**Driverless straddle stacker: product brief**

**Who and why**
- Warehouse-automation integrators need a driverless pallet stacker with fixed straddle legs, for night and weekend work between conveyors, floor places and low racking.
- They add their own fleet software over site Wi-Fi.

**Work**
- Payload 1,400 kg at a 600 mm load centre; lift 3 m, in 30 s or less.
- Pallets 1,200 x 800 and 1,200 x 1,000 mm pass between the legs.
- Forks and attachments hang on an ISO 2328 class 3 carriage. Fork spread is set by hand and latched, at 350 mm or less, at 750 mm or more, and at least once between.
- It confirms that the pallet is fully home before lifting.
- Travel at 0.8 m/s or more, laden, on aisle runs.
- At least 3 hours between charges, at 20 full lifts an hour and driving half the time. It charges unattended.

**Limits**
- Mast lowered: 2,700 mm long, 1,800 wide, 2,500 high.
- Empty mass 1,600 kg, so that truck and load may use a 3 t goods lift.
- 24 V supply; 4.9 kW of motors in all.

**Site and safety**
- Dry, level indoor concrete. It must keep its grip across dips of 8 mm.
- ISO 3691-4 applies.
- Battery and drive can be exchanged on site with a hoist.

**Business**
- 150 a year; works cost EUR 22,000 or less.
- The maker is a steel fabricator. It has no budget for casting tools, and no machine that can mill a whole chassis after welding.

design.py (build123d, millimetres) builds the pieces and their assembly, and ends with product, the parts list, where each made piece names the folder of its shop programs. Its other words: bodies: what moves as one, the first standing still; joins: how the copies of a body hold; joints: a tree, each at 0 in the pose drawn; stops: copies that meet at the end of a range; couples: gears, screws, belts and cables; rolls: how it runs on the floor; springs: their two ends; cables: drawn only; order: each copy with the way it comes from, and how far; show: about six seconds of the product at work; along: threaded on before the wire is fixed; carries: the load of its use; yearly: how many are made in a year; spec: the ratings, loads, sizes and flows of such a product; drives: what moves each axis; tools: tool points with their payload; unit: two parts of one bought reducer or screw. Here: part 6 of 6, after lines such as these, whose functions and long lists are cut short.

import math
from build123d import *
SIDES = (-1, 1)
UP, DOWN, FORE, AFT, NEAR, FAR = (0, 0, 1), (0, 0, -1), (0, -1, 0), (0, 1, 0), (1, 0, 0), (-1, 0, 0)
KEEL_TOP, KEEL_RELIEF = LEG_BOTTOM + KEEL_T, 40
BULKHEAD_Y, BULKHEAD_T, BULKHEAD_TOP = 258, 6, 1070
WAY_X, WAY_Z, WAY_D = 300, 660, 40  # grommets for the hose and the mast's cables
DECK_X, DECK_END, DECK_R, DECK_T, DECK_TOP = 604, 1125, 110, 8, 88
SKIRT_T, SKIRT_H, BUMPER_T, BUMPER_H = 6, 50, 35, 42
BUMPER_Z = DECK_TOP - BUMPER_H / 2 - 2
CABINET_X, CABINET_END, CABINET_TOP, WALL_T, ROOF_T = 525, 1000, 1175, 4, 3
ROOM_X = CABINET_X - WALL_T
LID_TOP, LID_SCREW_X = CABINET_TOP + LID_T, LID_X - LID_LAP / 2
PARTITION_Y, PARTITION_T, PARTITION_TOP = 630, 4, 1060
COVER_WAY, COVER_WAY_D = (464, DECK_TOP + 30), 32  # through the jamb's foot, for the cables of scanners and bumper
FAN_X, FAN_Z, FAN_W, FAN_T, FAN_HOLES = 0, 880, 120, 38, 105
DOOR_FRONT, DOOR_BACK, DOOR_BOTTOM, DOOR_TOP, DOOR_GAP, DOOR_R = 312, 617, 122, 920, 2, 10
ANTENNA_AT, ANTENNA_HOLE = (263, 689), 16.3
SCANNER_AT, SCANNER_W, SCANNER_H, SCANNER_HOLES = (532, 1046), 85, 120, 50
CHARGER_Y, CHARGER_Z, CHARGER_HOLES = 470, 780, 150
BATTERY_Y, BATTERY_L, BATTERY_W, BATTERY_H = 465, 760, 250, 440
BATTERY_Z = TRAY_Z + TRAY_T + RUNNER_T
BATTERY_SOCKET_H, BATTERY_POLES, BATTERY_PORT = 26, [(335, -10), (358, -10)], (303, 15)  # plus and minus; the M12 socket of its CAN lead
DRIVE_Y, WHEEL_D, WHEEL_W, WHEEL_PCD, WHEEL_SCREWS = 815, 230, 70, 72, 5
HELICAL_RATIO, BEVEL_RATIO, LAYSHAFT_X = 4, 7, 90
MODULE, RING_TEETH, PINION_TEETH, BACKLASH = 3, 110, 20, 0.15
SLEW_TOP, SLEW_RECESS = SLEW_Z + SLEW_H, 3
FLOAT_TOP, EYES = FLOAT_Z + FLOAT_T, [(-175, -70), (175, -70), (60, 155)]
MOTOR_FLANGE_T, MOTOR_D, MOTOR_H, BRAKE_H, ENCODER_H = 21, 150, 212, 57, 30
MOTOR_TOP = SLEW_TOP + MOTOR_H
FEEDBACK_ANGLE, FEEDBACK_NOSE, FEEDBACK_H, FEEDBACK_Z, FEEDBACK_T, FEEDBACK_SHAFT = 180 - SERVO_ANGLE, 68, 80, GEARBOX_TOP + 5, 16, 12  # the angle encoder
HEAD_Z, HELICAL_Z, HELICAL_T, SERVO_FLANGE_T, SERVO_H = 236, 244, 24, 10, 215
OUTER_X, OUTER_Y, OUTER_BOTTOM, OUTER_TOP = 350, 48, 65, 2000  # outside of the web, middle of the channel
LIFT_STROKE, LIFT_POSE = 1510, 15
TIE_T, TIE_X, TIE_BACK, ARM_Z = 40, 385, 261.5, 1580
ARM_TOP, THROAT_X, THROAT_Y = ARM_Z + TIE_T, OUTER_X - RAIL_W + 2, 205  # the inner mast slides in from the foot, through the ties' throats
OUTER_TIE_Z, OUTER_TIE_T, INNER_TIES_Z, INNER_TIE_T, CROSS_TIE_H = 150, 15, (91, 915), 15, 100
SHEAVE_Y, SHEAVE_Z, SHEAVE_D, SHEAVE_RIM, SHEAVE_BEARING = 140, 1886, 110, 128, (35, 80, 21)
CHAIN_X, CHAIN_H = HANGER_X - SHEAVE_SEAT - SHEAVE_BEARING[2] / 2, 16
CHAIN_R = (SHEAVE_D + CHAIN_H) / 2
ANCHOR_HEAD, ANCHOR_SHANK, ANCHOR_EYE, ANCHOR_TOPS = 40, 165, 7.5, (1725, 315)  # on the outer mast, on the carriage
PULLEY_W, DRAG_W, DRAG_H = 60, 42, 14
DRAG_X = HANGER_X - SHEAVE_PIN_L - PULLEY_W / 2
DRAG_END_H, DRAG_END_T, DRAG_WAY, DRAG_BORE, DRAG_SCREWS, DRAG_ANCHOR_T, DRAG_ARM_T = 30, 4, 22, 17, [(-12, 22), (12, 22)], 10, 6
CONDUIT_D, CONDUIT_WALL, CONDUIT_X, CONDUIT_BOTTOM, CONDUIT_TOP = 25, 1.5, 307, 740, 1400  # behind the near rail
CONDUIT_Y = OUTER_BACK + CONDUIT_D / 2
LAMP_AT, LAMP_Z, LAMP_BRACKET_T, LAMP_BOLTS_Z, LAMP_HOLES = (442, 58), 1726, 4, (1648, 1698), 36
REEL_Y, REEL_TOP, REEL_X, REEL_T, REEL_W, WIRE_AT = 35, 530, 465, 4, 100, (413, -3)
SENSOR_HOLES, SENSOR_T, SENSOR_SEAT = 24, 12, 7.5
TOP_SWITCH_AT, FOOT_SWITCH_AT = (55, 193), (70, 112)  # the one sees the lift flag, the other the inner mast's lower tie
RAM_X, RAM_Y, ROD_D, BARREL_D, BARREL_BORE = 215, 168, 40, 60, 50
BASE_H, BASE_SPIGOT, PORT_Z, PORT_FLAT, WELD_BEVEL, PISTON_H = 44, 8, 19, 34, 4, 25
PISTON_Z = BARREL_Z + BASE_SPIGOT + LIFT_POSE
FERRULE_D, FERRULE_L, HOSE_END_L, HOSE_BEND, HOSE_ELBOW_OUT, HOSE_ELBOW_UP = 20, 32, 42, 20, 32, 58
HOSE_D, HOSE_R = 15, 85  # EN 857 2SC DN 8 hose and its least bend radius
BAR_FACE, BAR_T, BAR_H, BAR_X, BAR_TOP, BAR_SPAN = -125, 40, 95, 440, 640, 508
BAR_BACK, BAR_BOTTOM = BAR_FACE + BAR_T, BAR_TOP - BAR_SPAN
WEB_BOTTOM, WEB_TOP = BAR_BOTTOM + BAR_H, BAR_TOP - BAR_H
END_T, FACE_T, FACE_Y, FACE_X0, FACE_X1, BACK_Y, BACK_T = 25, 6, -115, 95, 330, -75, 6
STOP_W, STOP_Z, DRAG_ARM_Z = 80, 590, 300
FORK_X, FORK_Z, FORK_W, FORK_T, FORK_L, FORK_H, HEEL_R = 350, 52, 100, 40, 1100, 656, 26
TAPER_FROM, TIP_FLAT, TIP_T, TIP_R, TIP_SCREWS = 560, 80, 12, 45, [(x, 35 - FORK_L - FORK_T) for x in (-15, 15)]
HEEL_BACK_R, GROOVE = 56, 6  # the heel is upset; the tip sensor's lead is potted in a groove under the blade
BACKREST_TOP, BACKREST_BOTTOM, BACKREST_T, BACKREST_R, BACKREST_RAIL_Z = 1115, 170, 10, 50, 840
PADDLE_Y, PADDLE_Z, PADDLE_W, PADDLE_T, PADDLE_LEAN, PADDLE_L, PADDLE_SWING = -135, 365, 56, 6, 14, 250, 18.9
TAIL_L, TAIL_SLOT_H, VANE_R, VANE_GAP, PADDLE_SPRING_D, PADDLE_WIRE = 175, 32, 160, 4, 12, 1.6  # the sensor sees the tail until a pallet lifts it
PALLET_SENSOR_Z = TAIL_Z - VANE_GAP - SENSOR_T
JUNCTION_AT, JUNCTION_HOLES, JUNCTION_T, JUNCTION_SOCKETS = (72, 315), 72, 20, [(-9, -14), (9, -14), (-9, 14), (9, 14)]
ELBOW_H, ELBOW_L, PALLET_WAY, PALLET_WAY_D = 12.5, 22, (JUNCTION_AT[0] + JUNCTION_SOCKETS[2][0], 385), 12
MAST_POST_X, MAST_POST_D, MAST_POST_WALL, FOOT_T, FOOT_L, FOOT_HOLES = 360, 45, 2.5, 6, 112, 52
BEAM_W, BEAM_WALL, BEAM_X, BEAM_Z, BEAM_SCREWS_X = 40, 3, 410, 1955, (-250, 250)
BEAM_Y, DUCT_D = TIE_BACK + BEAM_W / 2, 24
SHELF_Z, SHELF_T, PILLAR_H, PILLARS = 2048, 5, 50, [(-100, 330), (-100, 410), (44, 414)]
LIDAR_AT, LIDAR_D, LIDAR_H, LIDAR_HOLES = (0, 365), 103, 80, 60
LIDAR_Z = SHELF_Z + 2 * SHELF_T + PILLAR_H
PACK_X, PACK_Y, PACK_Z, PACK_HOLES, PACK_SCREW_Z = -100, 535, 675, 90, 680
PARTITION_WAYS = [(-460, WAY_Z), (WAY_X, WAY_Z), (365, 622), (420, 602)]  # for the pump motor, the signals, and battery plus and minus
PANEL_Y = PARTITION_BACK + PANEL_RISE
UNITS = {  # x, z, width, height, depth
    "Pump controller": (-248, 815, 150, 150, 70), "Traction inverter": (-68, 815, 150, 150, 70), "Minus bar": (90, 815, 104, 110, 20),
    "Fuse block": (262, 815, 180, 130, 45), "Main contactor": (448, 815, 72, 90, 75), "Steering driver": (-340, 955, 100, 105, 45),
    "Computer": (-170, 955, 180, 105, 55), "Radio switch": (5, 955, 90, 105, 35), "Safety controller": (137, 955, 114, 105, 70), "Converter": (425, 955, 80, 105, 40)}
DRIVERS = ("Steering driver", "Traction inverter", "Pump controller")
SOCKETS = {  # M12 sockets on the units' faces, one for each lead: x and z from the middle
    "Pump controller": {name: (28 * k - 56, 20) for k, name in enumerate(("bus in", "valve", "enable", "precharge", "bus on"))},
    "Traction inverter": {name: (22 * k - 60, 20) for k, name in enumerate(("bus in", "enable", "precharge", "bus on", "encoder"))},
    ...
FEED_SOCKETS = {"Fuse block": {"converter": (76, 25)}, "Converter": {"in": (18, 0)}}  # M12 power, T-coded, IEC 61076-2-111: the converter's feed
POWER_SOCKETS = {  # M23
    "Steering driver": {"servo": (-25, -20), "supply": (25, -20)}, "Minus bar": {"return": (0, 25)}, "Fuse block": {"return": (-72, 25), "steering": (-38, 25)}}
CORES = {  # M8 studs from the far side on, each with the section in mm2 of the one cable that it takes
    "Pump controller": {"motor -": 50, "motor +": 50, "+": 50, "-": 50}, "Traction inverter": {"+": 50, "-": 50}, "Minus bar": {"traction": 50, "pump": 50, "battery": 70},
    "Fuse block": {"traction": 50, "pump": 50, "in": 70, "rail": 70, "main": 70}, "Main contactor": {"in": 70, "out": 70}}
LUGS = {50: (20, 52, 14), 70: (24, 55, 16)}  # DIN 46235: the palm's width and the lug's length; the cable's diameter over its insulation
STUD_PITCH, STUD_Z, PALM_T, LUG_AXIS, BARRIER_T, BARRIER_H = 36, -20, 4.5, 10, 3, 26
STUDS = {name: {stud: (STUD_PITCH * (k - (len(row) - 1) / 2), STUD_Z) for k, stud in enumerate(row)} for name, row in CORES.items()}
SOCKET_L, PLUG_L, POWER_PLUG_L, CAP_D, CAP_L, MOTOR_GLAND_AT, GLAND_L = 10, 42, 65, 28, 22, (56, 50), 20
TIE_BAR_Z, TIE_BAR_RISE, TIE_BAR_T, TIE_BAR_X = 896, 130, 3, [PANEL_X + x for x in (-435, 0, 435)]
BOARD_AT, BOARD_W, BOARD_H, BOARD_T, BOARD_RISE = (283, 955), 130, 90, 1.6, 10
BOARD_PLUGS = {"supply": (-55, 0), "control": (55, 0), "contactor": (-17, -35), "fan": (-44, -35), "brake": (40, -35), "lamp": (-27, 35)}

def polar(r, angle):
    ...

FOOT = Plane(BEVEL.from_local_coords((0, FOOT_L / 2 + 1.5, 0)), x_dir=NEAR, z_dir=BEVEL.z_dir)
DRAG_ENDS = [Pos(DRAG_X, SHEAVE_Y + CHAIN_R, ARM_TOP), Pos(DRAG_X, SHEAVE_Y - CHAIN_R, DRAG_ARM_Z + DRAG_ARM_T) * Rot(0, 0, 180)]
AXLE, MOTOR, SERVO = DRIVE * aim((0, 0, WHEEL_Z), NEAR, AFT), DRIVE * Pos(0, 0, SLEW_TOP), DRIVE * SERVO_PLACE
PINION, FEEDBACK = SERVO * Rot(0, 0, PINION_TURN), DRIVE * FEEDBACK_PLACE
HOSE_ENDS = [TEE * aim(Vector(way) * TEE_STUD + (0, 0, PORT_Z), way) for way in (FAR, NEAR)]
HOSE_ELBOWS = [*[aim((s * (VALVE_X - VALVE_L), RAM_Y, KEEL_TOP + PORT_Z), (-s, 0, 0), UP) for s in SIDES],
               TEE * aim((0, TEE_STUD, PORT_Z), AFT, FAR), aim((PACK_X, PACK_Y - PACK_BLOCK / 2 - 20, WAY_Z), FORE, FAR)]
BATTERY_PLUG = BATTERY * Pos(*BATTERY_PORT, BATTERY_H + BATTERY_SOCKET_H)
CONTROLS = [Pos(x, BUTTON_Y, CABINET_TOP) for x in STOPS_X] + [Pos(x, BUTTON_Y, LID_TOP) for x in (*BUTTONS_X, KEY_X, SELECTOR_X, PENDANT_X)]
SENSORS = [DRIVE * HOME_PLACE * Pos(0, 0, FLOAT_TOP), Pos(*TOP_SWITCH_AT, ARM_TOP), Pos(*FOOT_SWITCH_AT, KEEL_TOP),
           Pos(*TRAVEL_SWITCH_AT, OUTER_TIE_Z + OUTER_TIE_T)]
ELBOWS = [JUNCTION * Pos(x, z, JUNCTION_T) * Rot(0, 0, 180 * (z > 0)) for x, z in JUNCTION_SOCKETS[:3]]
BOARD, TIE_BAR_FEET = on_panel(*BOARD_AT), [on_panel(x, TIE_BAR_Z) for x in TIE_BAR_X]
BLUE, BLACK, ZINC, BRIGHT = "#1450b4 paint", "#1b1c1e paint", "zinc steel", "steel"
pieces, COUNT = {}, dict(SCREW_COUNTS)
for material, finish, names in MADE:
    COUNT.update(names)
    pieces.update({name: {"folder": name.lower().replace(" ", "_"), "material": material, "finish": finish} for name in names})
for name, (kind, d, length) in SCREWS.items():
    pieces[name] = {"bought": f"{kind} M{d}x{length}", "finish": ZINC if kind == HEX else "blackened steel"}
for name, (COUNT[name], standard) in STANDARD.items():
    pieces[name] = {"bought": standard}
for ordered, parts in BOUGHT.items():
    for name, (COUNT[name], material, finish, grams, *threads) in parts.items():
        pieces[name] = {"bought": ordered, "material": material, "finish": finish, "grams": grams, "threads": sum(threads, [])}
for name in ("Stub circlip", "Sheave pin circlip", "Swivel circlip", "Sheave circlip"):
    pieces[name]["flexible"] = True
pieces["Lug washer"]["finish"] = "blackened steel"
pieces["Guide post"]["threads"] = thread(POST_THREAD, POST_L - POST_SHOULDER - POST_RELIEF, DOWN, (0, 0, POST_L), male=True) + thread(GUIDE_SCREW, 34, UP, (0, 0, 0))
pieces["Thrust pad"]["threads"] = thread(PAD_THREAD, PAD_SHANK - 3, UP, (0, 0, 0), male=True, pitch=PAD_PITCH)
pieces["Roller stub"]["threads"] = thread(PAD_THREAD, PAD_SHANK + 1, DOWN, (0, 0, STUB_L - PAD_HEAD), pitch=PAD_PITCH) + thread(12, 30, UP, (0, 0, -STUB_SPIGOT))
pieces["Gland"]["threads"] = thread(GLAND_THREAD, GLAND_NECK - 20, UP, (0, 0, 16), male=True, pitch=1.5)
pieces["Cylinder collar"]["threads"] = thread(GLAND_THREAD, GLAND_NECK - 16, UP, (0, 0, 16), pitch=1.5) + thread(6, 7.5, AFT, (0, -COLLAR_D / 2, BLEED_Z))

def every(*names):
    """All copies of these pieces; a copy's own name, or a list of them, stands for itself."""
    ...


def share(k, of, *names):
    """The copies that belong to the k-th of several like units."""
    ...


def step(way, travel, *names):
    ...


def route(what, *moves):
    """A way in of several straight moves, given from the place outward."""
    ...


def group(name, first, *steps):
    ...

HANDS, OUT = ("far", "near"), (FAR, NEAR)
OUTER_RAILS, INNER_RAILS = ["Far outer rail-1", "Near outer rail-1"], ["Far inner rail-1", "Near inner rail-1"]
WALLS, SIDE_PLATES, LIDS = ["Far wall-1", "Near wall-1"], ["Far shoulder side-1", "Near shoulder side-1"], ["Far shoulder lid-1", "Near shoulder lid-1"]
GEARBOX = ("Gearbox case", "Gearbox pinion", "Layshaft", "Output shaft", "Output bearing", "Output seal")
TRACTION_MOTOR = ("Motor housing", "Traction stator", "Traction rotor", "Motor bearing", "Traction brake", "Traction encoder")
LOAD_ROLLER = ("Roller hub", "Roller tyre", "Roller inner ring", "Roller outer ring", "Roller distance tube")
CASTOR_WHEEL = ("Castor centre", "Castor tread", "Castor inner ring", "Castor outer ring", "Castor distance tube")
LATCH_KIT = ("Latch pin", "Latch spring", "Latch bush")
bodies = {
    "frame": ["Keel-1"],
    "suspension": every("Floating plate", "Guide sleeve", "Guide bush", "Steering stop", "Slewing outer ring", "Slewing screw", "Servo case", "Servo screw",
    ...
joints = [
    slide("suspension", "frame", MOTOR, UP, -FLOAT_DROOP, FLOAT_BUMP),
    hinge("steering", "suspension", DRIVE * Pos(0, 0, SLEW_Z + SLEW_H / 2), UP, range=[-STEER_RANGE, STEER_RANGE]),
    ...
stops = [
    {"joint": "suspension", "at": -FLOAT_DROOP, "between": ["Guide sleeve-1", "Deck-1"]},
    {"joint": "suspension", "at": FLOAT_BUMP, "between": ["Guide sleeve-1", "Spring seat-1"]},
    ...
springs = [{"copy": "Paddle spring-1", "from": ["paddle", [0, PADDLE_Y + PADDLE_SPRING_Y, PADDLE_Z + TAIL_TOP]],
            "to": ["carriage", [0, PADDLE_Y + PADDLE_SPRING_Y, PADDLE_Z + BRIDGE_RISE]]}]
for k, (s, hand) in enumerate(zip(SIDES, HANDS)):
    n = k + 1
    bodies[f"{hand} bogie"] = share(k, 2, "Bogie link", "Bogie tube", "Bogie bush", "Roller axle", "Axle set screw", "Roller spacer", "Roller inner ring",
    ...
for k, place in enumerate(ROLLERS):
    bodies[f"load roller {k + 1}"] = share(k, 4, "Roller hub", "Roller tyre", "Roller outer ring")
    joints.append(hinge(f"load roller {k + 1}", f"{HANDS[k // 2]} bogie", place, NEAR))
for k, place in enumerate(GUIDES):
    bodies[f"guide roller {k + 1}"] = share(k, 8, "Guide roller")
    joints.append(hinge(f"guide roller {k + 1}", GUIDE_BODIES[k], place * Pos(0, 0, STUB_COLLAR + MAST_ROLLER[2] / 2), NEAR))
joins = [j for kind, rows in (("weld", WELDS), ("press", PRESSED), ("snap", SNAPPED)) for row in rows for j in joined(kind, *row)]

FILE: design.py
def sided(travel, *names, inward=False):
    """Each side's copies come from their own side, or from the middle."""
    return [step(OUT[k != inward], travel, every(name)[k::2]) for name in names for k in (0, 1)]


def guide_roller(k, way):
    return [step(way, 50, share(k, 8, "Guide roller inner ring", "Guide roller")), step(way, 15, share(k, 8, "Stub circlip")), step(way, 25, share(k, 8, "Thrust pad")),
            step(-Vector(way), 50, share(k, 8, "Stub screw"))]


order = [
    {"put": ["Keel-1"]}, step(AFT, 50, "Bulkhead"), step(UP, 300, "Bay wall"), step(UP, 300, "Shoulder rib"), step(FORE, 200, "Leg"), step(UP, 200, "Leg backer"),
    step(UP, 300, "Shoulder front"), *sided(150, SIDE_PLATES),
    step(UP, 150, LIDS), step(FORE, 50, "Leg end"), step(FORE, 50, "Inner cheek"), step(UP, 50, "Bogie stop"), step(FORE, 50, "Outer cheek"),
    step(FORE, 50, "Nose"), step(AFT, 50, "Deck"), step(DOWN, 60, "Sill"), step(AFT, 900, "Skirt"), step(UP, 50, "Castor stand"), step(UP, 800, "Upright"),
    step(AFT, 100, "Knee"), step(AFT, 50, "Brace pad"), step(UP, 50, "Bearer"), step(UP, 50, "Tray"), step(UP, 60, "Tray stop"),
    step(UP, 1000, "Partition"), step(FORE, 50, "Battery rail", "Pack ledge"), *sided(100, WALLS), step(UP, 1000, "Jamb"), step(UP, 1000, "Door stop"), step(UP, 200, "Roof")]
for k, hand in enumerate(HANDS):
    ends = every("Bogie bush")[2 * k:2 * k + 2]
    links = every("Bogie link")[2 * k:2 * k + 2]
    order += [
        group(f"{hand} bogie", share(k, 2, "Bogie tube"), *[step(OUT[e], 30, links[e]) for e in (0, 1)], *[step(OUT[e], 35, ends[e]) for e in (0, 1)],
              *[s for r in (2 * k, 2 * k + 1) for s in (step(UP, 100, share(r, 4, *LOAD_ROLLER)), step(UP, 60, share(r, 4, "Roller spacer")),
                                                        step(NEAR, 130, share(r, 4, "Roller axle")))],
              step(UP, 25, share(k, 2, "Axle set screw"))),
        step(DOWN, 120, f"@{hand} bogie"),
        group(f"{hand} bogie pin", share(k, 2, "Bogie pin"), step(OUT[k], 20, share(k, 2, "Pin flag"))),
        step(OUT[k], 170, f"@{hand} bogie pin"), step(OUT[k], 30, share(k, 2, "Flag screw")),
        group(f"{hand} swivel", share(k, 2, "Castor housing"), step(DOWN, 50, share(2 * k + 1, 4, "Swivel inner ring", "Swivel outer ring")),
              step(DOWN, 30, share(2 * k, 4, "Swivel inner ring", "Swivel outer ring")), step(DOWN, 15, share(k, 2, "Swivel circlip"))),
        group(f"{hand} castor wheel", share(k, 2, *CASTOR_WHEEL), step(NEAR, 70, share(k, 2, "Castor sleeve")),
              *[step(OUT[e], 15, share(2 * k + e, 4, "Castor spacer")) for e in (0, 1)]),
        group(f"{hand} castor", share(k, 2, "Castor crown"), step(DOWN, 20, share(k, 2, "Castor cheek")), step(UP, 30, share(k, 2, "Kingpin")),
              step(UP, 90, f"@{hand} swivel"), step(UP, 40, share(k, 2, "Kingpin washer")),
              step(UP, 40, share(k, 2, "Kingpin nut")), step(DOWN, 130, f"@{hand} castor wheel"), step(NEAR, 120, share(k, 2, "Castor bolt")),
              step(FAR, 35, share(k, 2, "Castor nut"))),
        step(DOWN, 260, f"@{hand} castor"), step(UP, 100, share(k, 2, "Castor screw"))]

order += [
    group("floating plate", "Floating plate", step(UP, 300, "Guide sleeve"), step(UP, 20, "Steering stop"), step(UP, 50, "Guide bush-3"),
          step(DOWN, 50, every("Guide bush")[:2])),
    group("drive", every(*GEARBOX), step(FAR, 80, "Wheel centre", "Wheel tread"), step(FAR, 50, "Wheel screw"), step(UP, 60, "Steering ring"), step(UP, 30, "Ring spacer"),
          step(UP, 30, "Slewing inner ring", "Slewing outer ring"), step(UP, 300, "@floating plate"), step(UP, 45, "Slewing screw"), step(UP, 260, *TRACTION_MOTOR),
          step(FORE, 120, "Stop arm"), step(UP, 300, "Motor screw", "Stop arm screw"), step(UP, 200, "Servo case", "Servo shaft", "Pinion key"),
          step(UP, 240, "Servo screw"),
          step(DOWN, 45, "Steering pinion"), step(DOWN, 15, "Pinion washer"), step(DOWN, 25, "Pinion screw"), step(UP, 20, "Inductive sensor-1"),
          step(UP, 30, share(0, 4, "Sensor screw")), step(UP, 100, "Angle encoder", "Angle pinion"), step(UP, 110, "Encoder screw")),
    step(UP, 1200, "Guide post"), step(DOWN, 30, "Guide washer"), step(DOWN, 100, "Guide screw"),  # tightened when the drive slides freely
    step(UP, 1200, "@drive"), *[step(UP, 850, name) for name in ("Wheel spring", "Spring seat", "Post nut", "Post locknut")],
    step(UP, 30, "Inductive sensor-3"), step(UP, 30, share(2, 4, "Sensor screw"))]
for k, hand in enumerate(HANDS):
    order += [
        group(f"{hand} plunger", share(k, 2, "Piston rod"), step(DOWN, 20, share(k, 2, "Piston")), step(DOWN, 70, share(k, 2, "Piston screw"))),
        group(f"{hand} inner rail", INNER_RAILS[k], step(OUT[k], 50, share(k, 2, "Roller strip"))),  # welded on a spacer bar, straightened, and its track milled
        group(f"{hand} gland", share(k, 2, "Gland"), step(DOWN, 15, share(k, 2, "Gland O-ring")), step(UP, 35, share(k, 2, "Rod seal")),
              step(UP, 20, share(k, 2, "Wiper"))),
        group(f"{hand} cylinder", share(k, 2, "Barrel"), step(DOWN, 30, share(k, 2, "Cylinder base")), step(UP, 30, share(k, 2, "Cylinder collar")),
              step(UP, 1600, f"@{hand} plunger"), step(UP, 100, f"@{hand} gland"), step(OUT[1 - k], 30, share(k, 2, "Burst valve", "Bleed screw"))),
        group(f"{hand} sheave", share(k, 2, "Sheave"), step(OUT[1 - k], 40, share(k, 2, "Sheave inner ring", "Sheave outer ring")),
              step(OUT[1 - k], 15, share(k, 2, "Sheave circlip")))]
order += [
    *[group(f"anchor {n}", f"Chain anchor-{n}", step(FAR, 45, f"Chain pin-{n}"), step(FORE, 20, f"Chain clip-{n}"),
            step(DOWN, 110, f"Anchor top nut-{n}")) for n in range(1, 5)],
    group("inner mast", "Head tie", step(FORE, 50, "@far inner rail", "@near inner rail"), step(AFT, 30, "Inner tie"), step(AFT, 30, "Lift flag", "Travel flag"),
          *sided(50, share(0, 4, "Roller stub")), step(AFT, 50, "Rod bracket"),
          step(DOWN, 40, "Sheave hanger"), *sided(40, "Sheave pin", inward=True), *guide_roller(0, FAR), *guide_roller(1, NEAR)),
    group("mast", "Outer tie", step(FORE, 50, OUTER_RAILS), *sided(40, "Trunnion"), *sided(60, share(3, 4, "Roller stub"), inward=True), step(AFT, 300, "Top tie"),
          step(AFT, 250, "Anchor arm"), step(FAR, 20, "Drag anchor"), step(AFT, 30, "Conduit"), step(AFT, 30, "Brace web"), step(AFT, 30, "Brace plate"),
          step(UP, 100, "Strut"), *guide_roller(6, NEAR), *guide_roller(7, FAR),  # built on trestles: inner mast and cylinders slide in from the foot
          step(DOWN, 2000, "@inner mast"), step(DOWN, 1700, "@far cylinder", "@near cylinder"), step(UP, 75, "Rod screw"), step(AFT, 150, "Clamp lug"),
          step(DOWN, 15, "Lug washer"), step(DOWN, 35, "Lug screw"), *sided(110, "U-bolt", inward=True), *[step(OUT[k], 20, share(k, 2, "U-bolt nut")) for k in (0, 1)],
          route(["@anchor 1", "@anchor 2"], (0, 0, 110), (0, 200, 0)), step(DOWN, 80, share(0, 2, "Anchor nut")), step(DOWN, 70, share(0, 2, "Anchor locknut")),
          step(UP, 30, "Inductive sensor-2", "Inductive sensor-4", "Drag end-1"),
          step(UP, 40, share(1, 4, "Sensor screw"), share(3, 4, "Sensor screw"), share(0, 2, "Drag screw"))),
    step(UP, 1200, "@mast"), step(UP, 70, "Trunnion shim"), step(UP, 50, "Trunnion cap"), step(UP, 100, "Cap screw"), *sided(45, "Shim screw"),
    *sided(20, "Shim nut", inward=True), step(FORE, 20, "Brace washer"), step(FORE, 50, "Brace screw"), step(FORE, 45, "Brace dowel"),
    step(FORE, 50, "Tee block"), step(FORE, 60, "Tee screw"), *sided(20, every("Hose elbow")[:2], inward=True), *sided(20, "Hose end"), step(UP, 20, "Hose elbow-3"),
    group("paddle", "Paddle", step(DOWN, 30, "Paddle knuckle"), step(DOWN, 20, "Spring peg-1")),
    group("carriage", "Lower bar", step(UP, 30, "End bar"), step(UP, 30, "Upper bar"), step(FORE, 60, "Face plate"), step(AFT, 30, "Back plate"),
          step(AFT, 50, "Roller plate"),
          step(AFT, 130, "Chain lug"), step(AFT, 30, "Drag arm", "Sensor shelf"), *sided(40, every("Roller stub")[2:6]), step(FORE, 20, "Fork stop"),
          step(FORE, 60, "Paddle lug"), step(FORE, 80, "Paddle bridge"), step(UP, 30, "Drag end-2"), step(UP, 40, share(1, 2, "Drag screw")),
          *[s for k in range(2, 6) for s in guide_roller(k, OUT[k % 2])],
          step(UP, 110, "@anchor 3", "@anchor 4"), step(DOWN, 70, share(1, 2, "Anchor nut")), step(DOWN, 60, share(1, 2, "Anchor locknut")),
          step(UP, 30, "Inductive sensor-5"), step(UP, 30, "Pallet sensor screw"), step(FORE, 220, "@paddle"), step(FAR, 90, "Paddle pin"),
          step(AFT, 20, "Paddle clip"), route("Paddle spring", (0, 0, 10), (0, -60, 0)), step(UP, 25, "Spring peg-2"), step(FORE, 70, "Junction box"),
          step(FORE, 70, "Junction screw"), step(FORE, 70, "Sensor plug", "Pallet grommet")),
    step(UP, 2000, "@carriage"), step(FORE, 60, "Top stop"), step(FORE, 60, "Top stop screw"),
    step(NEAR, 80, "@far sheave"), step(FAR, 80, "@near sheave"), *sided(80, "Sheave pin circlip", inward=True), step(FAR, 60, "Drag pulley"),
    step(FAR, 95, "Pulley screw")]

for k, hand in enumerate(HANDS):
    order += [
        group(f"{hand} fork", share(k, 2, "Fork", "Upper hook", "Lower hook"), step(DOWN, 20, share(k, 2, "Tip sensor")), step(UP, 30, share(k, 2, "Tip screw"))),
        step(OUT[k], 160, f"@{hand} fork"), step(UP, 90, share(k, 2, *LATCH_KIT)), step(UP, 90, share(k, 2, "Latch knob"))]
order += [
    group("backrest", "Backrest hoop", step(FORE, 50, "Backrest rail"), step(FORE, 50, "Backrest bar"), step(UP, 20, "Wire arm"), step(DOWN, 25, "Wire end"),
          step(UP, 20, "Wire nut")),
    step(NEAR, 30, "Reel bracket"), step(NEAR, 25, "Reel bracket screw"), route("Height encoder", (0, 110, 0), (300, 0, 0)), step(NEAR, 25, "Reel screw"),
    step(FORE, 200, "@backrest"), *sided(45, "Backrest washer", "Backrest screw"),
    group("lamp", "Lamp bracket", step(UP, 20, "Lamp base", "Lamp lens"), step(DOWN, 20, "Lamp screw")), step(NEAR, 30, "@lamp"), step(NEAR, 25, "Lamp bracket screw"),

    group("lidar", "Lidar plate", step(UP, 20, "Lidar housing", "Lidar window"), step(DOWN, 20, "Lidar screw")),
    group("lidar frame", "Beam", step(DOWN, 30, "Post spigot"), step(UP, 30, "Riser"), step(UP, 30, "Lidar shelf"), step(UP, 20, "Shelf grommet"),
          route("Duct grommet-1", (0, 0, 10), (100, 0, 0)), route("Duct grommet-2", (0, 0, -10), (-450, 0, 0)),
          step(UP, 20, "Pillar"),
          step(DOWN, 25, share(0, 2, "Pillar screw")), step(UP, 20, "@lidar"), step(UP, 25, share(1, 2, "Pillar screw"))),
    group("post", "Post", step(DOWN, 30, "Post foot")), route("@post", (0, 10, 18), (0, 0, 1100)),
    *[route(name, FOOT.z_dir * -130, (0, 0, 200)) for name in ("Foot screw", "Post grommet")],
    step(UP, 200, "@lidar frame"), step(AFT, 70, "Beam screw"), step(FORE, 20, "Post screw"),
    step(UP, 60, "Stop button", "Stop mushroom"), *[route(f"Control nut-{k + 1}", (0, 0, -60), (-120 * s, 0, 0), (0, 0, 200)) for k, s in enumerate(SIDES)],
    step(NEAR, 30, "Grille"), route("Runner", (0, 0, 40), (1000, 0, 0)), step(UP, 30, "Runner screw"),
    step(FORE, 20, "Bulkhead grommet"), step(FORE, 20, "Partition grommet"), step(FAR, 20, "Charger block", "Charger pad"), step(NEAR, 25, "Charger screw"),
    route(every("Pump block", "Pump motor", "Oil tank", "Lowering valve"), (0, -20, 0), (0, 0, 100), (30, 0, 0), (0, 0, 600)), step(AFT, 30, "Pack screw"),
    step(FORE, 20, "Hose elbow-4"),
    group("panel", "Panel", step(AFT, 20, *UNITS), step(AFT, 80, "Unit screw"), step(AFT, 20, "Board pillar"), step(AFT, 20, "Relay board"), step(AFT, 20, "Board screw"),
          step(AFT, 30, "Main lug", "Branch lug"), step(AFT, 30, "Terminal cap", every("Plug")[:-1], "Feed plug", "Power plug", "Tie bar pillar"), step(AFT, 20, "Tie bar"), step(AFT, 20, "Tie bar screw")),
    route("@panel", (0, 120, 0), (-20, 0, -30), (0, 400, 0)), route("Panel screw", (0, 120, 0), (0, 0, -30), (0, 400, 0)),
    step(NEAR, 1000, "Battery"), step(UP, 40, "Battery screw"), step(UP, 20, every("Plug")[-1]),
    group("roof lid", "Roof lid", step(UP, 60, "Push button", "Key switch", "Mode selector", "Pendant socket", "Antenna"),
          step(DOWN, 60, every("Control nut")[2:], "Antenna nut")),
    step(UP, 200, "@roof lid"), step(UP, 20, every("Lid screw")[:-2]), step(AFT, 20, every("Lid screw")[-2:]),
    step(FORE, 20, "Cover grommet"), step(UP, 20, "Scanner dowel"), step(UP, 30, "Scanner housing", "Scanner window"), step(DOWN, 20, "Scanner washer"),
    step(DOWN, 50, "Scanner screw"), step(AFT, 950, "Bumper"),
    step(NEAR, 30, share(0, 3, "Bumper screw")), step(FAR, 30, share(1, 3, "Bumper screw")), step(FORE, 30, share(2, 3, "Bumper screw")),
    group("rear cover", "Rear cover", step(FORE, 20, "Fan"), step(AFT, 20, "Fan screw")), step(AFT, 250, "@rear cover"), step(AFT, 200, "Cover screw"),
    group("door", "Door", step(NEAR, 25, "Latch housing", "Latch handle"), step(FAR, 20, "Latch screw"), step(FAR, 15, "Latch cam"), step(FAR, 10, "Cam washer"),
          step(FAR, 20, "Cam screw")),
    {"put": ["@door"], "turn": {"at": [ROOM_X, DOOR_FRONT + DOOR_GAP, 0], "axis": list(UP), "angle": -1.2}, "path": [[0, 14, 0], [60, 0, 0]]},
    step(NEAR, 30, "Wall leaf", "Door leaf"), step(NEAR, 25, "Hinge screw")]


def cable(d, *corners, finish="black rubber", bend=0):
    """Straight runs with bends of this radius, and of three diameters at least; a fourth entry names the body that carries that corner."""
    points, through = [Vector(c[:3]) for c in corners], []
    ways = [(b - a).normalized() for a, b in zip(points, points[1:])]
    for k, corner in enumerate(corners):
        before, after = ways[max(k - 1, 0)], ways[min(k, len(ways) - 1)]
        reach = max(bend, 3.1 * d) * math.tan(math.radians(before.get_angle(after)) / 2)
        for way, shift in ((before, -reach), (after, reach))[:1 + (reach > 0.1)]:
            through.append([(corner[3:] or ["frame"])[0], [round(v, 1) for v in points[k] + way * shift], [round(v, 3) for v in way]])
    return {"d": d, "finish": finish, "through": through}


def over_sheave(d, x, fixed, moving, finish):
    back, fore = SHEAVE_Y + CHAIN_R, SHEAVE_Y - CHAIN_R
    arc = [["inner mast", [x, SHEAVE_Y + polar(CHAIN_R, a)[0], SHEAVE_Z + polar(CHAIN_R, a)[1]], [0, *polar(1, a + 90)]] for a in range(0, 181, 45)]
    return {"d": d, "finish": finish, "through": [["frame", [x, back, fixed], list(UP)], *arc, ["carriage", [x, fore, moving], list(DOWN)]]}


def spliced(*runs):
    return {**runs[0], "through": [point for run in runs for point in run["through"]]}


def socket(name, port):
    """Where a lead ends, inside its plug, on a unit."""
    x, z, _, _, deep = UNITS[name]
    across, up = {**SOCKETS.get(name, {}), **FEED_SOCKETS.get(name, {}), **POWER_SOCKETS.get(name, {})}[port]
    return x + across, PANEL_Y + deep + SOCKET_L, z + up


def header(name):
    """The same for a connector of the relay board."""
    return tuple((BOARD * Pos(*BOARD_PLUGS[name], BOARD_RISE + BOARD_T)).position)


def lug(name, stud, down_to):
    """A power cable that hangs from its lug, and its first corner."""
    x, z, _, _, deep = UNITS[name]
    at = (x + STUDS[name][stud][0], PANEL_Y + deep + LUG_AXIS)
    return [(*at, z + STUD_Z - LUGS[CORES[name][stud]][1]), (*at, down_to)]


def out_to(end, lane, *levels):
    """From a plug out to one of the lanes behind the tie bar, and up or down there."""
    x, _, z = end
    return [end, *[(x, LANE_Y + LANE_PITCH * lane, high) for high in (z, *levels)]]


def link(d, a, b, lane, *levels, finish="grey rubber"):
    return cable(d, *out_to(a, lane, *levels), *reversed(out_to(b, lane, *levels)), finish=finish)


def power(a, b, level, finish="black rubber"):
    """A loop between two studs, down to this level."""
    return cable(LUGS[CORES[a[0]][a[1]]][2], *lug(*a, level), *reversed(lug(*b, level)), finish=finish)


def battery_lead(k, name, stud, finish="black rubber"):
    """From a pole through a grommet of its own, and along under the panel to its stud."""
    (x, y), (across, level) = BATTERY_POLES[k], PARTITION_WAYS[2 + k]
    end = lug(name, stud, level)
    return cable(LUGS[70][2], (x, BATTERY_Y + y, SOCKET_Z), (x, BATTERY_Y + y, SOCKET_Z + 80), (across, PARTITION_Y - 35, level), (across, end[0][1], level),
                 *reversed(end), finish=finish)


def mouth(place, *at):
    return tuple((place * Pos(*at)).position)


def main_hose():
    """From the elbow on the power pack through the far grommet, and back behind the cylinder to the elbow on the tee."""
    tee, pack = [mouth(elbow, HOSE_ELBOW_UP, 0, HOSE_ELBOW_OUT) for elbow in HOSE_ELBOWS[2:]]
    return cable(HOSE_D, pack, (-WAY_X, *pack[1:]), (-WAY_X, 125, WAY_Z), (-WAY_X, *tee[1:]), tee, bend=HOSE_R)


def branch_hose(k):
    """From the elbow on a cylinder's foot up and round to the tee, in a free bow."""
    low, high = mouth(HOSE_ELBOWS[k], HOSE_ELBOW_UP, 0, HOSE_ELBOW_OUT), mouth(HOSE_ENDS[k], 0, 0, HOSE_END_L)
    return cable(HOSE_D, low, (*low[:2], low[2] + 60), (high[0] + SIDES[k] * 155, *high[1:]), high, bend=HOSE_R)


def from_mast(x, y, z, inside):
    """Through the grommets of bulkhead and partition, then up to the lane of its plug."""
    across, lane, high = inside[-1]
    return [(x, y, WAY_Z + z), (x, lane, WAY_Z + z), *[(x, lane, high)] * (abs(across - x) > 40), *reversed(inside)]


def tip_lead(k):
    """From the junction box down behind the lower bar, across to its fork, and along the groove to the sensor."""
    s, (x, y, z), high = SIDES[k], (ELBOWS[k] * Pos(0, 0, ELBOW_H)).position, CORDS_Z[k]
    behind, flat, tip = CORD_Y - 8, FORK_T - TIP_T, -FORK_L - FORK_T
    down = [(x, y, z), (x, y, z - ELBOW_L - 17), (x, BAR_BACK + 5, WEB_BOTTOM + 13), (x, BAR_BACK + 5, WEB_BOTTOM - 12), (x, behind, 185), (-s * CORD_X, behind, 150),
            (-s * CORD_X, CORD_Y, FORK_Z + high)]
    r = HEEL_BACK_R - 1.5
    start = math.degrees(math.asin((high - HEEL_BACK_R) / r))
    heel = [Vector(-HEEL_BACK_R, HEEL_BACK_R) + Vector(polar(r, start - (90 + start) * n / 3)) for n in range(4)]
    run = [(CORD_Y - BAR_FACE, high), *[(p.X, p.Y) for p in heel], (-120, GROOVE / 2), (-TAPER_FROM, GROOVE / 2), (tip + TIP_FLAT + 25, flat + 1),
           (tip + TIP_FLAT - 12, flat - 6), (TIP_SCREWS[0][1] + 14, flat - 6)]
    return cable(4, *[(*p, "carriage") for p in down], *[(s * FORK_X, BAR_FACE + y, FORK_Z + z, f"{HANDS[k]} fork") for y, z in run])


RED, SOCKET_Z, LOOM_Z = "red rubber", BATTERY_Z + BATTERY_H + BATTERY_SOCKET_H, 1095
LANE_Y, LANE_PITCH = PANEL_Y + TIE_BAR_RISE + TIE_BAR_T + 4, 6
CORD_X, CORD_Y, CORDS_Z = 60, -62, (25, 37)  # each tip sensor's lead is a spiral cord between carriage and fork, 160 to 450 long
SERVO_AT, FEEDBACK_AT, HOME_AT = [tuple(place.position)[:2] for place in (SERVO, FEEDBACK, SENSORS[0])]
ENCODER_TOP, TEE_Y = MOTOR_TOP + BRAKE_H + ENCODER_H, BULKHEAD_Y - PORT_Z
DRAG_TOPS = [place.position.Z + DRAG_END_H for place in DRAG_ENDS]
(STEERING, INVERTER, PUMP), SAFETY, CONTACTOR, FUSES, MINUS = DRIVERS, "Safety controller", "Main contactor", "Fuse block", "Minus bar"
CONTROL_PORTS = [(SAFETY, "far stop"), (SAFETY, "near stop"), (SAFETY, "start"), (SAFETY, "reset"), (FUSES, "key"), (SAFETY, "selector"), (SAFETY, "pendant")]
MOTOR_GLAND = (UNITS[INVERTER][0] + MOTOR_GLAND_AT[0], PANEL_Y + UNITS[INVERTER][4] + GLAND_L, UNITS[INVERTER][1] + MOTOR_GLAND_AT[1])
MOTOR_LEAD_Y, MOTOR_LEAD_R = DRIVE_Y + 90, 120  # the traction motor's cable hangs in a free bow, with slack for steering and droop

# Electrics. The battery gives 24 V and 200 Ah through the 400 A fuse and the 400 A main contactor (70 mm2). The minus is not on the frame: it goes to the minus
#   bar, and on to the inverter, the pump controller and, by the return lead, the fuse block's small circuits. Each stud takes one lug, between barriers.
#   The battery's CAN lead tells the computer its charge, current, temperature and cut-off warning. The charging contacts (60 A) go to the battery's port, which
#   is open, and the pads dead, until the computer closes it at the dock.
#   Power rail, 24 V, behind the contactor: through a 200 A fuse (50 mm2), the traction inverter to the traction motor, 3 x 16 mm2, with its encoder; through the
#   other, the pump controller (170 A) to the pump motor, 50 mm2, and under current control to the lowering valve (0 to 1 A); through the 30 A fuse, the steering
#   driver to the servo, with its encoder and the home sensor.
#   Key circuit, 24 V 10 A, on the battery's side of the contactor: the key closes the fuse block's relay, which feeds the converter (2 x 1.5 mm2, between 12 A plugs)
#   and, by a lead each, the three drivers' precharge inputs. Each charges its DC link through its own resistor; the contactor closes only when all report 90% of
#   the battery's voltage.
#   Control rail, 24 V 8 A, from the isolated converter: computer (lidar, height encoder, junction box with pallet and fork tip sensors, CAN to the three drivers
#   and to the battery), radio switch (antenna), safety controller and the relay board, which also switches the lamp and the fan.
#   The safety controller has a socket each for two stop buttons, start, reset, selector, pendant, two scanners, bumper, top, travel and foot switch, the angle
#   encoder, and the second outputs of the traction and the height encoder. From these it knows speed, direction, steering angle and fork height without the
#   computer, and picks the scanners' fields. It allows 1.3 m/s only cabinet first, with height encoder and travel switch both showing the forks low; forks first,
#   where the scanners don't see, or with the forks raised, it stops the truck above 0.3 m/s (ISO 3691-4), and also when two of its signals disagree.
#   A stop cuts the drives twice (ISO 13849 category 3): each driver's enable lead takes its torque off, and two force-guided relays on the board drop the
#   contactor's coil (0.6 A) and the brake (1 A) against 33 V clamps. Their break contacts and the contactor's mirror contact are read back before each start.
cables = [
    *[over_sheave(CHAIN_H, s * CHAIN_X, *ANCHOR_TOPS, "blackened steel") for s in SIDES],  # BL 534 leaf chains of 49 kN
    *[over_sheave(DRAG_H, DRAG_X + k * DRAG_H, *DRAG_TOPS, "black plastic") for k in SIDES],  # the drag chain
    cable(1, (*WIRE_AT, REEL_TOP - REEL_T), (*WIRE_AT, BACKREST_TOP - 18, "carriage"), finish=BRIGHT),
    main_hose(), branch_hose(0), branch_hose(1),  # DN 8 two-wire hoses
    battery_lead(0, FUSES, "in", RED), battery_lead(1, MINUS, "battery"),
    power((FUSES, "main"), (CONTACTOR, "in"), 690, RED), power((CONTACTOR, "out"), (FUSES, "rail"), 672, RED),
    power((MINUS, "traction"), (INVERTER, "-"), 696), power((FUSES, "traction"), (INVERTER, "+"), 680, RED),
    power((MINUS, "pump"), (PUMP, "-"), 664), power((FUSES, "pump"), (PUMP, "+"), 648, RED),
    *[cable(LUGS[50][2], *lug(PUMP, stud, z), *[(x, y, z) for x, y in ((PARTITION_WAYS[0][0], lug(PUMP, stud, z)[0][1]), (PARTITION_WAYS[0][0], to), (PACK_X - 305, to))],
            finish=finish) for stud, z, to, finish in (("motor +", WAY_Z - 8, 560, RED), ("motor -", WAY_Z + 8, 525, "black rubber"))],
    cable(16, (-CABINET_X, CHARGER_Y, CHARGER_Z), (-460, CHARGER_Y, CHARGER_Z), (-460, 360, CHARGER_Z), (340, 360, CHARGER_Z), (340, 360, SOCKET_Z - 12),
          (340, BATTERY_Y - 30, SOCKET_Z - 12)),
    link(9, socket(FUSES, "steering"), socket(STEERING, "supply"), 9, finish="black rubber"), link(9, socket(FUSES, "return"), socket(MINUS, "return"), 1, finish="black rubber"),
    *[link(5, socket(FUSES, name), socket(name, "precharge"), 5 + k, TIE_BAR_Z, finish=RED) for k, name in enumerate(DRIVERS)],
    cable(5, mouth(BATTERY_PLUG, 0, 0, SOCKET_L), *from_mast(BATTERY_PORT[0], BATTERY_Y + BATTERY_PORT[1], -12, out_to(socket("Computer", "battery"), 12, TIE_BAR_Z))),
    cable(18, MOTOR_GLAND, (MOTOR_GLAND[0], MOTOR_LEAD_Y, MOTOR_GLAND[2]), (0, MOTOR_LEAD_Y, SLEW_TOP + 200 + GLAND_L, "steering"), finish="orange rubber", bend=MOTOR_LEAD_R),
    cable(6, *out_to(socket(INVERTER, "encoder"), 0), (-12, DRIVE_Y - 12, 700, "steering"), (-12, DRIVE_Y - 12, ENCODER_TOP, "steering")),
    cable(6, *out_to(socket(SAFETY, "speed"), 3, 780), (12, DRIVE_Y - 12, 700, "steering"), (12, DRIVE_Y - 12, ENCODER_TOP, "steering"), finish="yellow rubber"),
    cable(6, *out_to(socket(SAFETY, "angle"), 21), (*FEEDBACK_AT, 600), (*FEEDBACK_AT, FLOAT_TOP + FEEDBACK_H, "suspension"), finish="yellow rubber"),
    cable(5, *out_to(header("brake"), 0, 745), (0, DRIVE_Y - 45, 700, "steering"), (0, DRIVE_Y - 45, MOTOR_TOP + BRAKE_H, "steering")),
    cable(9, *out_to(socket(STEERING, "servo"), 25), (*SERVO_AT, 705), (*SERVO_AT, FLOAT_TOP + SERVO_H, "suspension"), finish="orange rubber"),
    cable(4, *out_to(socket(STEERING, "home"), 0, 600), (-280, PANEL_Y, 520), (*HOME_AT, 470, "suspension"), (*HOME_AT, FLOAT_TOP + SENSOR_T, "suspension")),
    cable(5, *out_to(socket(PUMP, "valve"), 0, LOOM_Z - 15), (PACK_X, PACK_Y, LOOM_Z - 15), (PACK_X, PACK_Y, PACK_Z + 132)),
    link(6, socket(FUSES, "converter"), socket("Converter", "in"), 0), link(6, socket("Converter", "board"), header("supply"), -5),
    link(6, socket("Converter", "computer"), socket("Computer", "supply"), 5, TIE_BAR_Z), link(6, socket("Converter", "radio"), socket("Radio switch", "supply"), 10, TIE_BAR_Z),
    link(6, socket("Computer", "radio"), socket("Radio switch", "computer"), 1, TIE_BAR_Z), link(6, socket("Radio switch", "safety"), socket(SAFETY, "radio"), 0),
    link(6, socket("Computer", "bus"), socket(PUMP, "bus in"), 1), link(6, socket(PUMP, "bus on"), socket(INVERTER, "bus in"), 0),
    link(6, socket(INVERTER, "bus on"), socket(STEERING, "bus in"), 0, TIE_BAR_Z),
    *[link(5, socket(SAFETY, name), socket(name, "enable"), 2 + k, TIE_BAR_Z, finish="yellow rubber") for k, name in enumerate(DRIVERS)],
    link(7, socket(SAFETY, "board"), header("control"), 0), link(5, header("contactor"), socket(CONTACTOR, "coil"), 0),
    cable(4, *out_to(header("fan"), 29), (FAN_X + FAN_W / 2, CABINET_END - 23.4, FAN_Z + 40)),
    cable(5, (*LAMP_AT, LAMP_Z), (*LAMP_AT, 1680), (TIE_X + 1, 135, 1640), (TIE_X + 1, 135, ARM_Z - 25), (OUTER_X - 15, 135, ARM_Z - 35),
          (CONDUIT_X + 5, CONDUIT_Y + 3.5, CONDUIT_TOP + 20),
          *from_mast(CONDUIT_X + 5, CONDUIT_Y + 3.5, 5, out_to(header("lamp"), 2))),
    spliced(cable(7, *reversed([(DRAG_X, SHEAVE_Y + CHAIN_R, ARM_Z), (DRAG_X, SHEAVE_Y + CHAIN_R, 1490), (CONDUIT_X - 5, 225, 1490), (CONDUIT_X - 5, CONDUIT_Y, 1490),
                                 *from_mast(CONDUIT_X - 5, CONDUIT_Y, 0, out_to(socket("Computer", "carriage"), 7, TIE_BAR_Z))])),
            over_sheave(7, DRAG_X, *DRAG_TOPS, "black rubber"),
            cable(7, *[(*p, "carriage") for p in ((DRAG_X, SHEAVE_Y - CHAIN_R, DRAG_ARM_Z), (DRAG_X, SHEAVE_Y - CHAIN_R, 250), (JUNCTION_AT[0], 0, 250),
                                                   (JUNCTION_AT[0], -5, JUNCTION_AT[1]), (JUNCTION_AT[0], BACK_Y + BACK_T + 14, JUNCTION_AT[1]))])),
    cable(6, (375, REEL_Y + 29, REEL_TOP - 57), (375, 215, REEL_TOP - 57), (WAY_X - 6, 218, 580), *from_mast(WAY_X - 6, 218, -9, out_to(socket("Computer", "height"), 6, TIE_BAR_Z))),
    cable(6, (365, REEL_Y + 29, REEL_TOP - 57), (365, 203, REEL_TOP - 57), (WAY_X - 6, 206, 567), *from_mast(WAY_X - 6, 206, 9, out_to(socket(SAFETY, "height"), 4)),
          finish="yellow rubber"),
    cable(4, mouth(SENSORS[3], 20, 0, SENSOR_T / 2), (WAY_X - 13, 232, OUTER_TIE_Z + OUTER_TIE_T + SENSOR_T / 2),
          *from_mast(WAY_X - 13, 232, 4, out_to(socket(SAFETY, "travel"), 5))),
    cable(4, (TOP_SWITCH_AT[0], TOP_SWITCH_AT[1] + 13, ARM_TOP + 6), (TOP_SWITCH_AT[0], 272, ARM_TOP + 6), (TOP_SWITCH_AT[0], 272, 1470), (CONDUIT_X + 4, 232, 1470),
          (CONDUIT_X + 4, CONDUIT_Y - 3.5, 1470), *from_mast(CONDUIT_X + 4, CONDUIT_Y - 3.5, -3, out_to(socket(SAFETY, "top"), -2))),
    cable(4, mouth(SENSORS[2], 20, 0, 5), mouth(SENSORS[2], 40, 0, 5), (FOOT_SWITCH_AT[0] + 40, 248, KEEL_TOP + 5), (WAY_X - 13, 248, KEEL_TOP + 5),
          *from_mast(WAY_X - 13, 248, -3, out_to(socket(SAFETY, "foot"), 1))),
    cable(4, *[(*p, "carriage") for p in ((ELBOWS[2] * Pos(0, 0, ELBOW_H)).position, (PALLET_WAY[0], BACK_Y - JUNCTION_T - ELBOW_H, PALLET_WAY[1]),
                                          (PALLET_WAY[0], -30, PALLET_WAY[1]), (PALLET_WAY[0], PADDLE_Y + VANE_R, PALLET_SENSOR_Z + 6),
                                          (20, PADDLE_Y + VANE_R, PALLET_SENSOR_Z + 6))]),
    tip_lead(0), tip_lead(1),
    cable(7, (*LIDAR_AT, LIDAR_Z), (*LIDAR_AT, SHELF_Z + 30), (0, BEAM_Y, SHELF_Z + 30), (0, BEAM_Y, BEAM_Z + BEAM_W / 2), (MAST_POST_X, BEAM_Y, BEAM_Z + BEAM_W / 2),
          (MAST_POST_X, BEAM_Y, 1300), (MAST_POST_X, 272, 1200), (MAST_POST_X, 272, 1130), (MAST_POST_X, 322, 1101), (MAST_POST_X, 600, 1110),
          *reversed(out_to(socket("Computer", "lidar"), 0, 1110))),
    cable(5, (*ANTENNA_AT, LID_TOP - 16), (*ANTENNA_AT, 1125), *reversed(out_to(socket("Radio switch", "antenna"), -3, 1125))),
    *[cable(6, (x, y, z - 47), (x, y, high), (x, 560, high), *reversed(out_to(socket(*port), k % 3, high)), finish="grey rubber")
      for k, ((x, y, z), port, high) in enumerate(zip([place.position for place in CONTROLS], CONTROL_PORTS, [LOOM_Z + 7 * n for n in (0, 1, 0, 0, -1, 0, 0)]))],
    *[cable(7, (s * (SCANNER_AT[0] - SCANNER_W / 2), SCANNER_AT[1], COVER_WAY[1]),
            *[(s * (COVER_WAY[0] + 3), y, z) for y, z in ((SCANNER_AT[1], COVER_WAY[1]), (968, COVER_WAY[1]), (968, 975))],
            *reversed(out_to(socket(SAFETY, f"{hand} scanner"), 14)), finish="yellow rubber") for s, hand in zip(SIDES, HANDS)],
    cable(5, *[(4 - COVER_WAY[0], y, z) for y, z in ((DECK_END + 20, BUMPER_Z + BUMPER_H / 2), (DECK_END + 20, COVER_WAY[1]), (972, COVER_WAY[1]), (972, 990))],
          *reversed(out_to(socket(SAFETY, "bumper"), 17)))]

product = {
    "name": "Driverless straddle stacker, 1,400 kg",
    "yearly": 150,
    "pieces": pieces,
    "bodies": bodies,
    "joins": joins,
    "joints": joints,
    "stops": stops,
    "springs": springs,
    "couples": [
        {"follows": "carriage", "drive": "inner mast", "ratio": 1, "cable": True},  # two leaf chains over the sheaves
        {"follows": "steering pinion", "drive": "steering", "ratio": -RING_TEETH / PINION_TEETH, "between": ["Steering pinion-1", "Steering ring-1"]},
        {"follows": "angle pinion", "drive": "steering", "ratio": -RING_TEETH / PINION_TEETH, "between": ["Angle pinion-1", "Steering ring-1"]},
        {"follows": "layshaft", "drive": "traction", "ratio": BEVEL_RATIO, "between": ["Layshaft-1", "Output shaft-1"], "unit": True},
        {"follows": "traction rotor", "drive": "layshaft", "ratio": -HELICAL_RATIO, "between": ["Gearbox pinion-1", "Layshaft-1"], "unit": True}],
    "rolls": {"along": list(FORE), "driven_by": "traction",
              "wheels": [["traction", "Wheel tread-1"], *[[f"{hand} castor wheel", f"Castor tread-{k + 1}"] for k, hand in enumerate(HANDS)],
                         *[[f"load roller {n}", f"Roller tyre-{n}"] for n in range(1, 5)]]},
    "drives": [
        {"joint": "traction", "by": ["Traction stator-1", "Traction rotor-1"], "rated": 120, "peak": 260, "speed": 648, "brake": True},
        {"joint": "steering", "by": ["Servo case-1", "Servo shaft-1"], "rated": 250, "peak": 600, "speed": 80},
        # Both cylinders together, at 160 and 180 bar; what holds the load is the power unit's seat valves, not a brake
        {"joint": "inner mast", "by": ["Barrel-1", "Piston-1"], "rated": 40000, "peak": 45000, "speed": 58, "brake": True}],
    "tools": [{"on": "Upper bar-1", "at": [0, BAR_FACE - FORK_T - 600, FORK_Z + FORK_T], "payload_kg": 1400}],
    "carries": [{"on": every("Fork"), "newtons": 13700}],
    "cables": cables,
    "order": order,
    "show": [{"move": {"traction": 300}, "seconds": 1.2}, {"move": {"inner mast": 60}, "seconds": 0.5}, {"move": {"steering": 60}, "seconds": 0.6},
             {"move": {"steering": 0}, "seconds": 0.6},
             {"move": {"inner mast": 1400}, "seconds": 2}, {"move": {"inner mast": 0}, "seconds": 1.5}, {"move": {"traction": 0}, "seconds": 1.2}],
    "spec": {"grams": 1200000,
             "volts": 24, "watts": 4900, "size": [1623, 2431, 2188],
             "mates": [["Cylinder base-1", "M18x1.5"]],
             "flows": [{"of": "hydraulic oil", "bar": 180, "bore": 8, "in": list(mouth(HOSE_ELBOWS[1], HOSE_ELBOW_UP - 3, 0, HOSE_ELBOW_OUT)),
                        "out": [RAM_X, RAM_Y, PISTON_Z - LIFT_POSE / 2]}],
             "loads": [{"in": "Barrel-1", "bar": 180}]}}
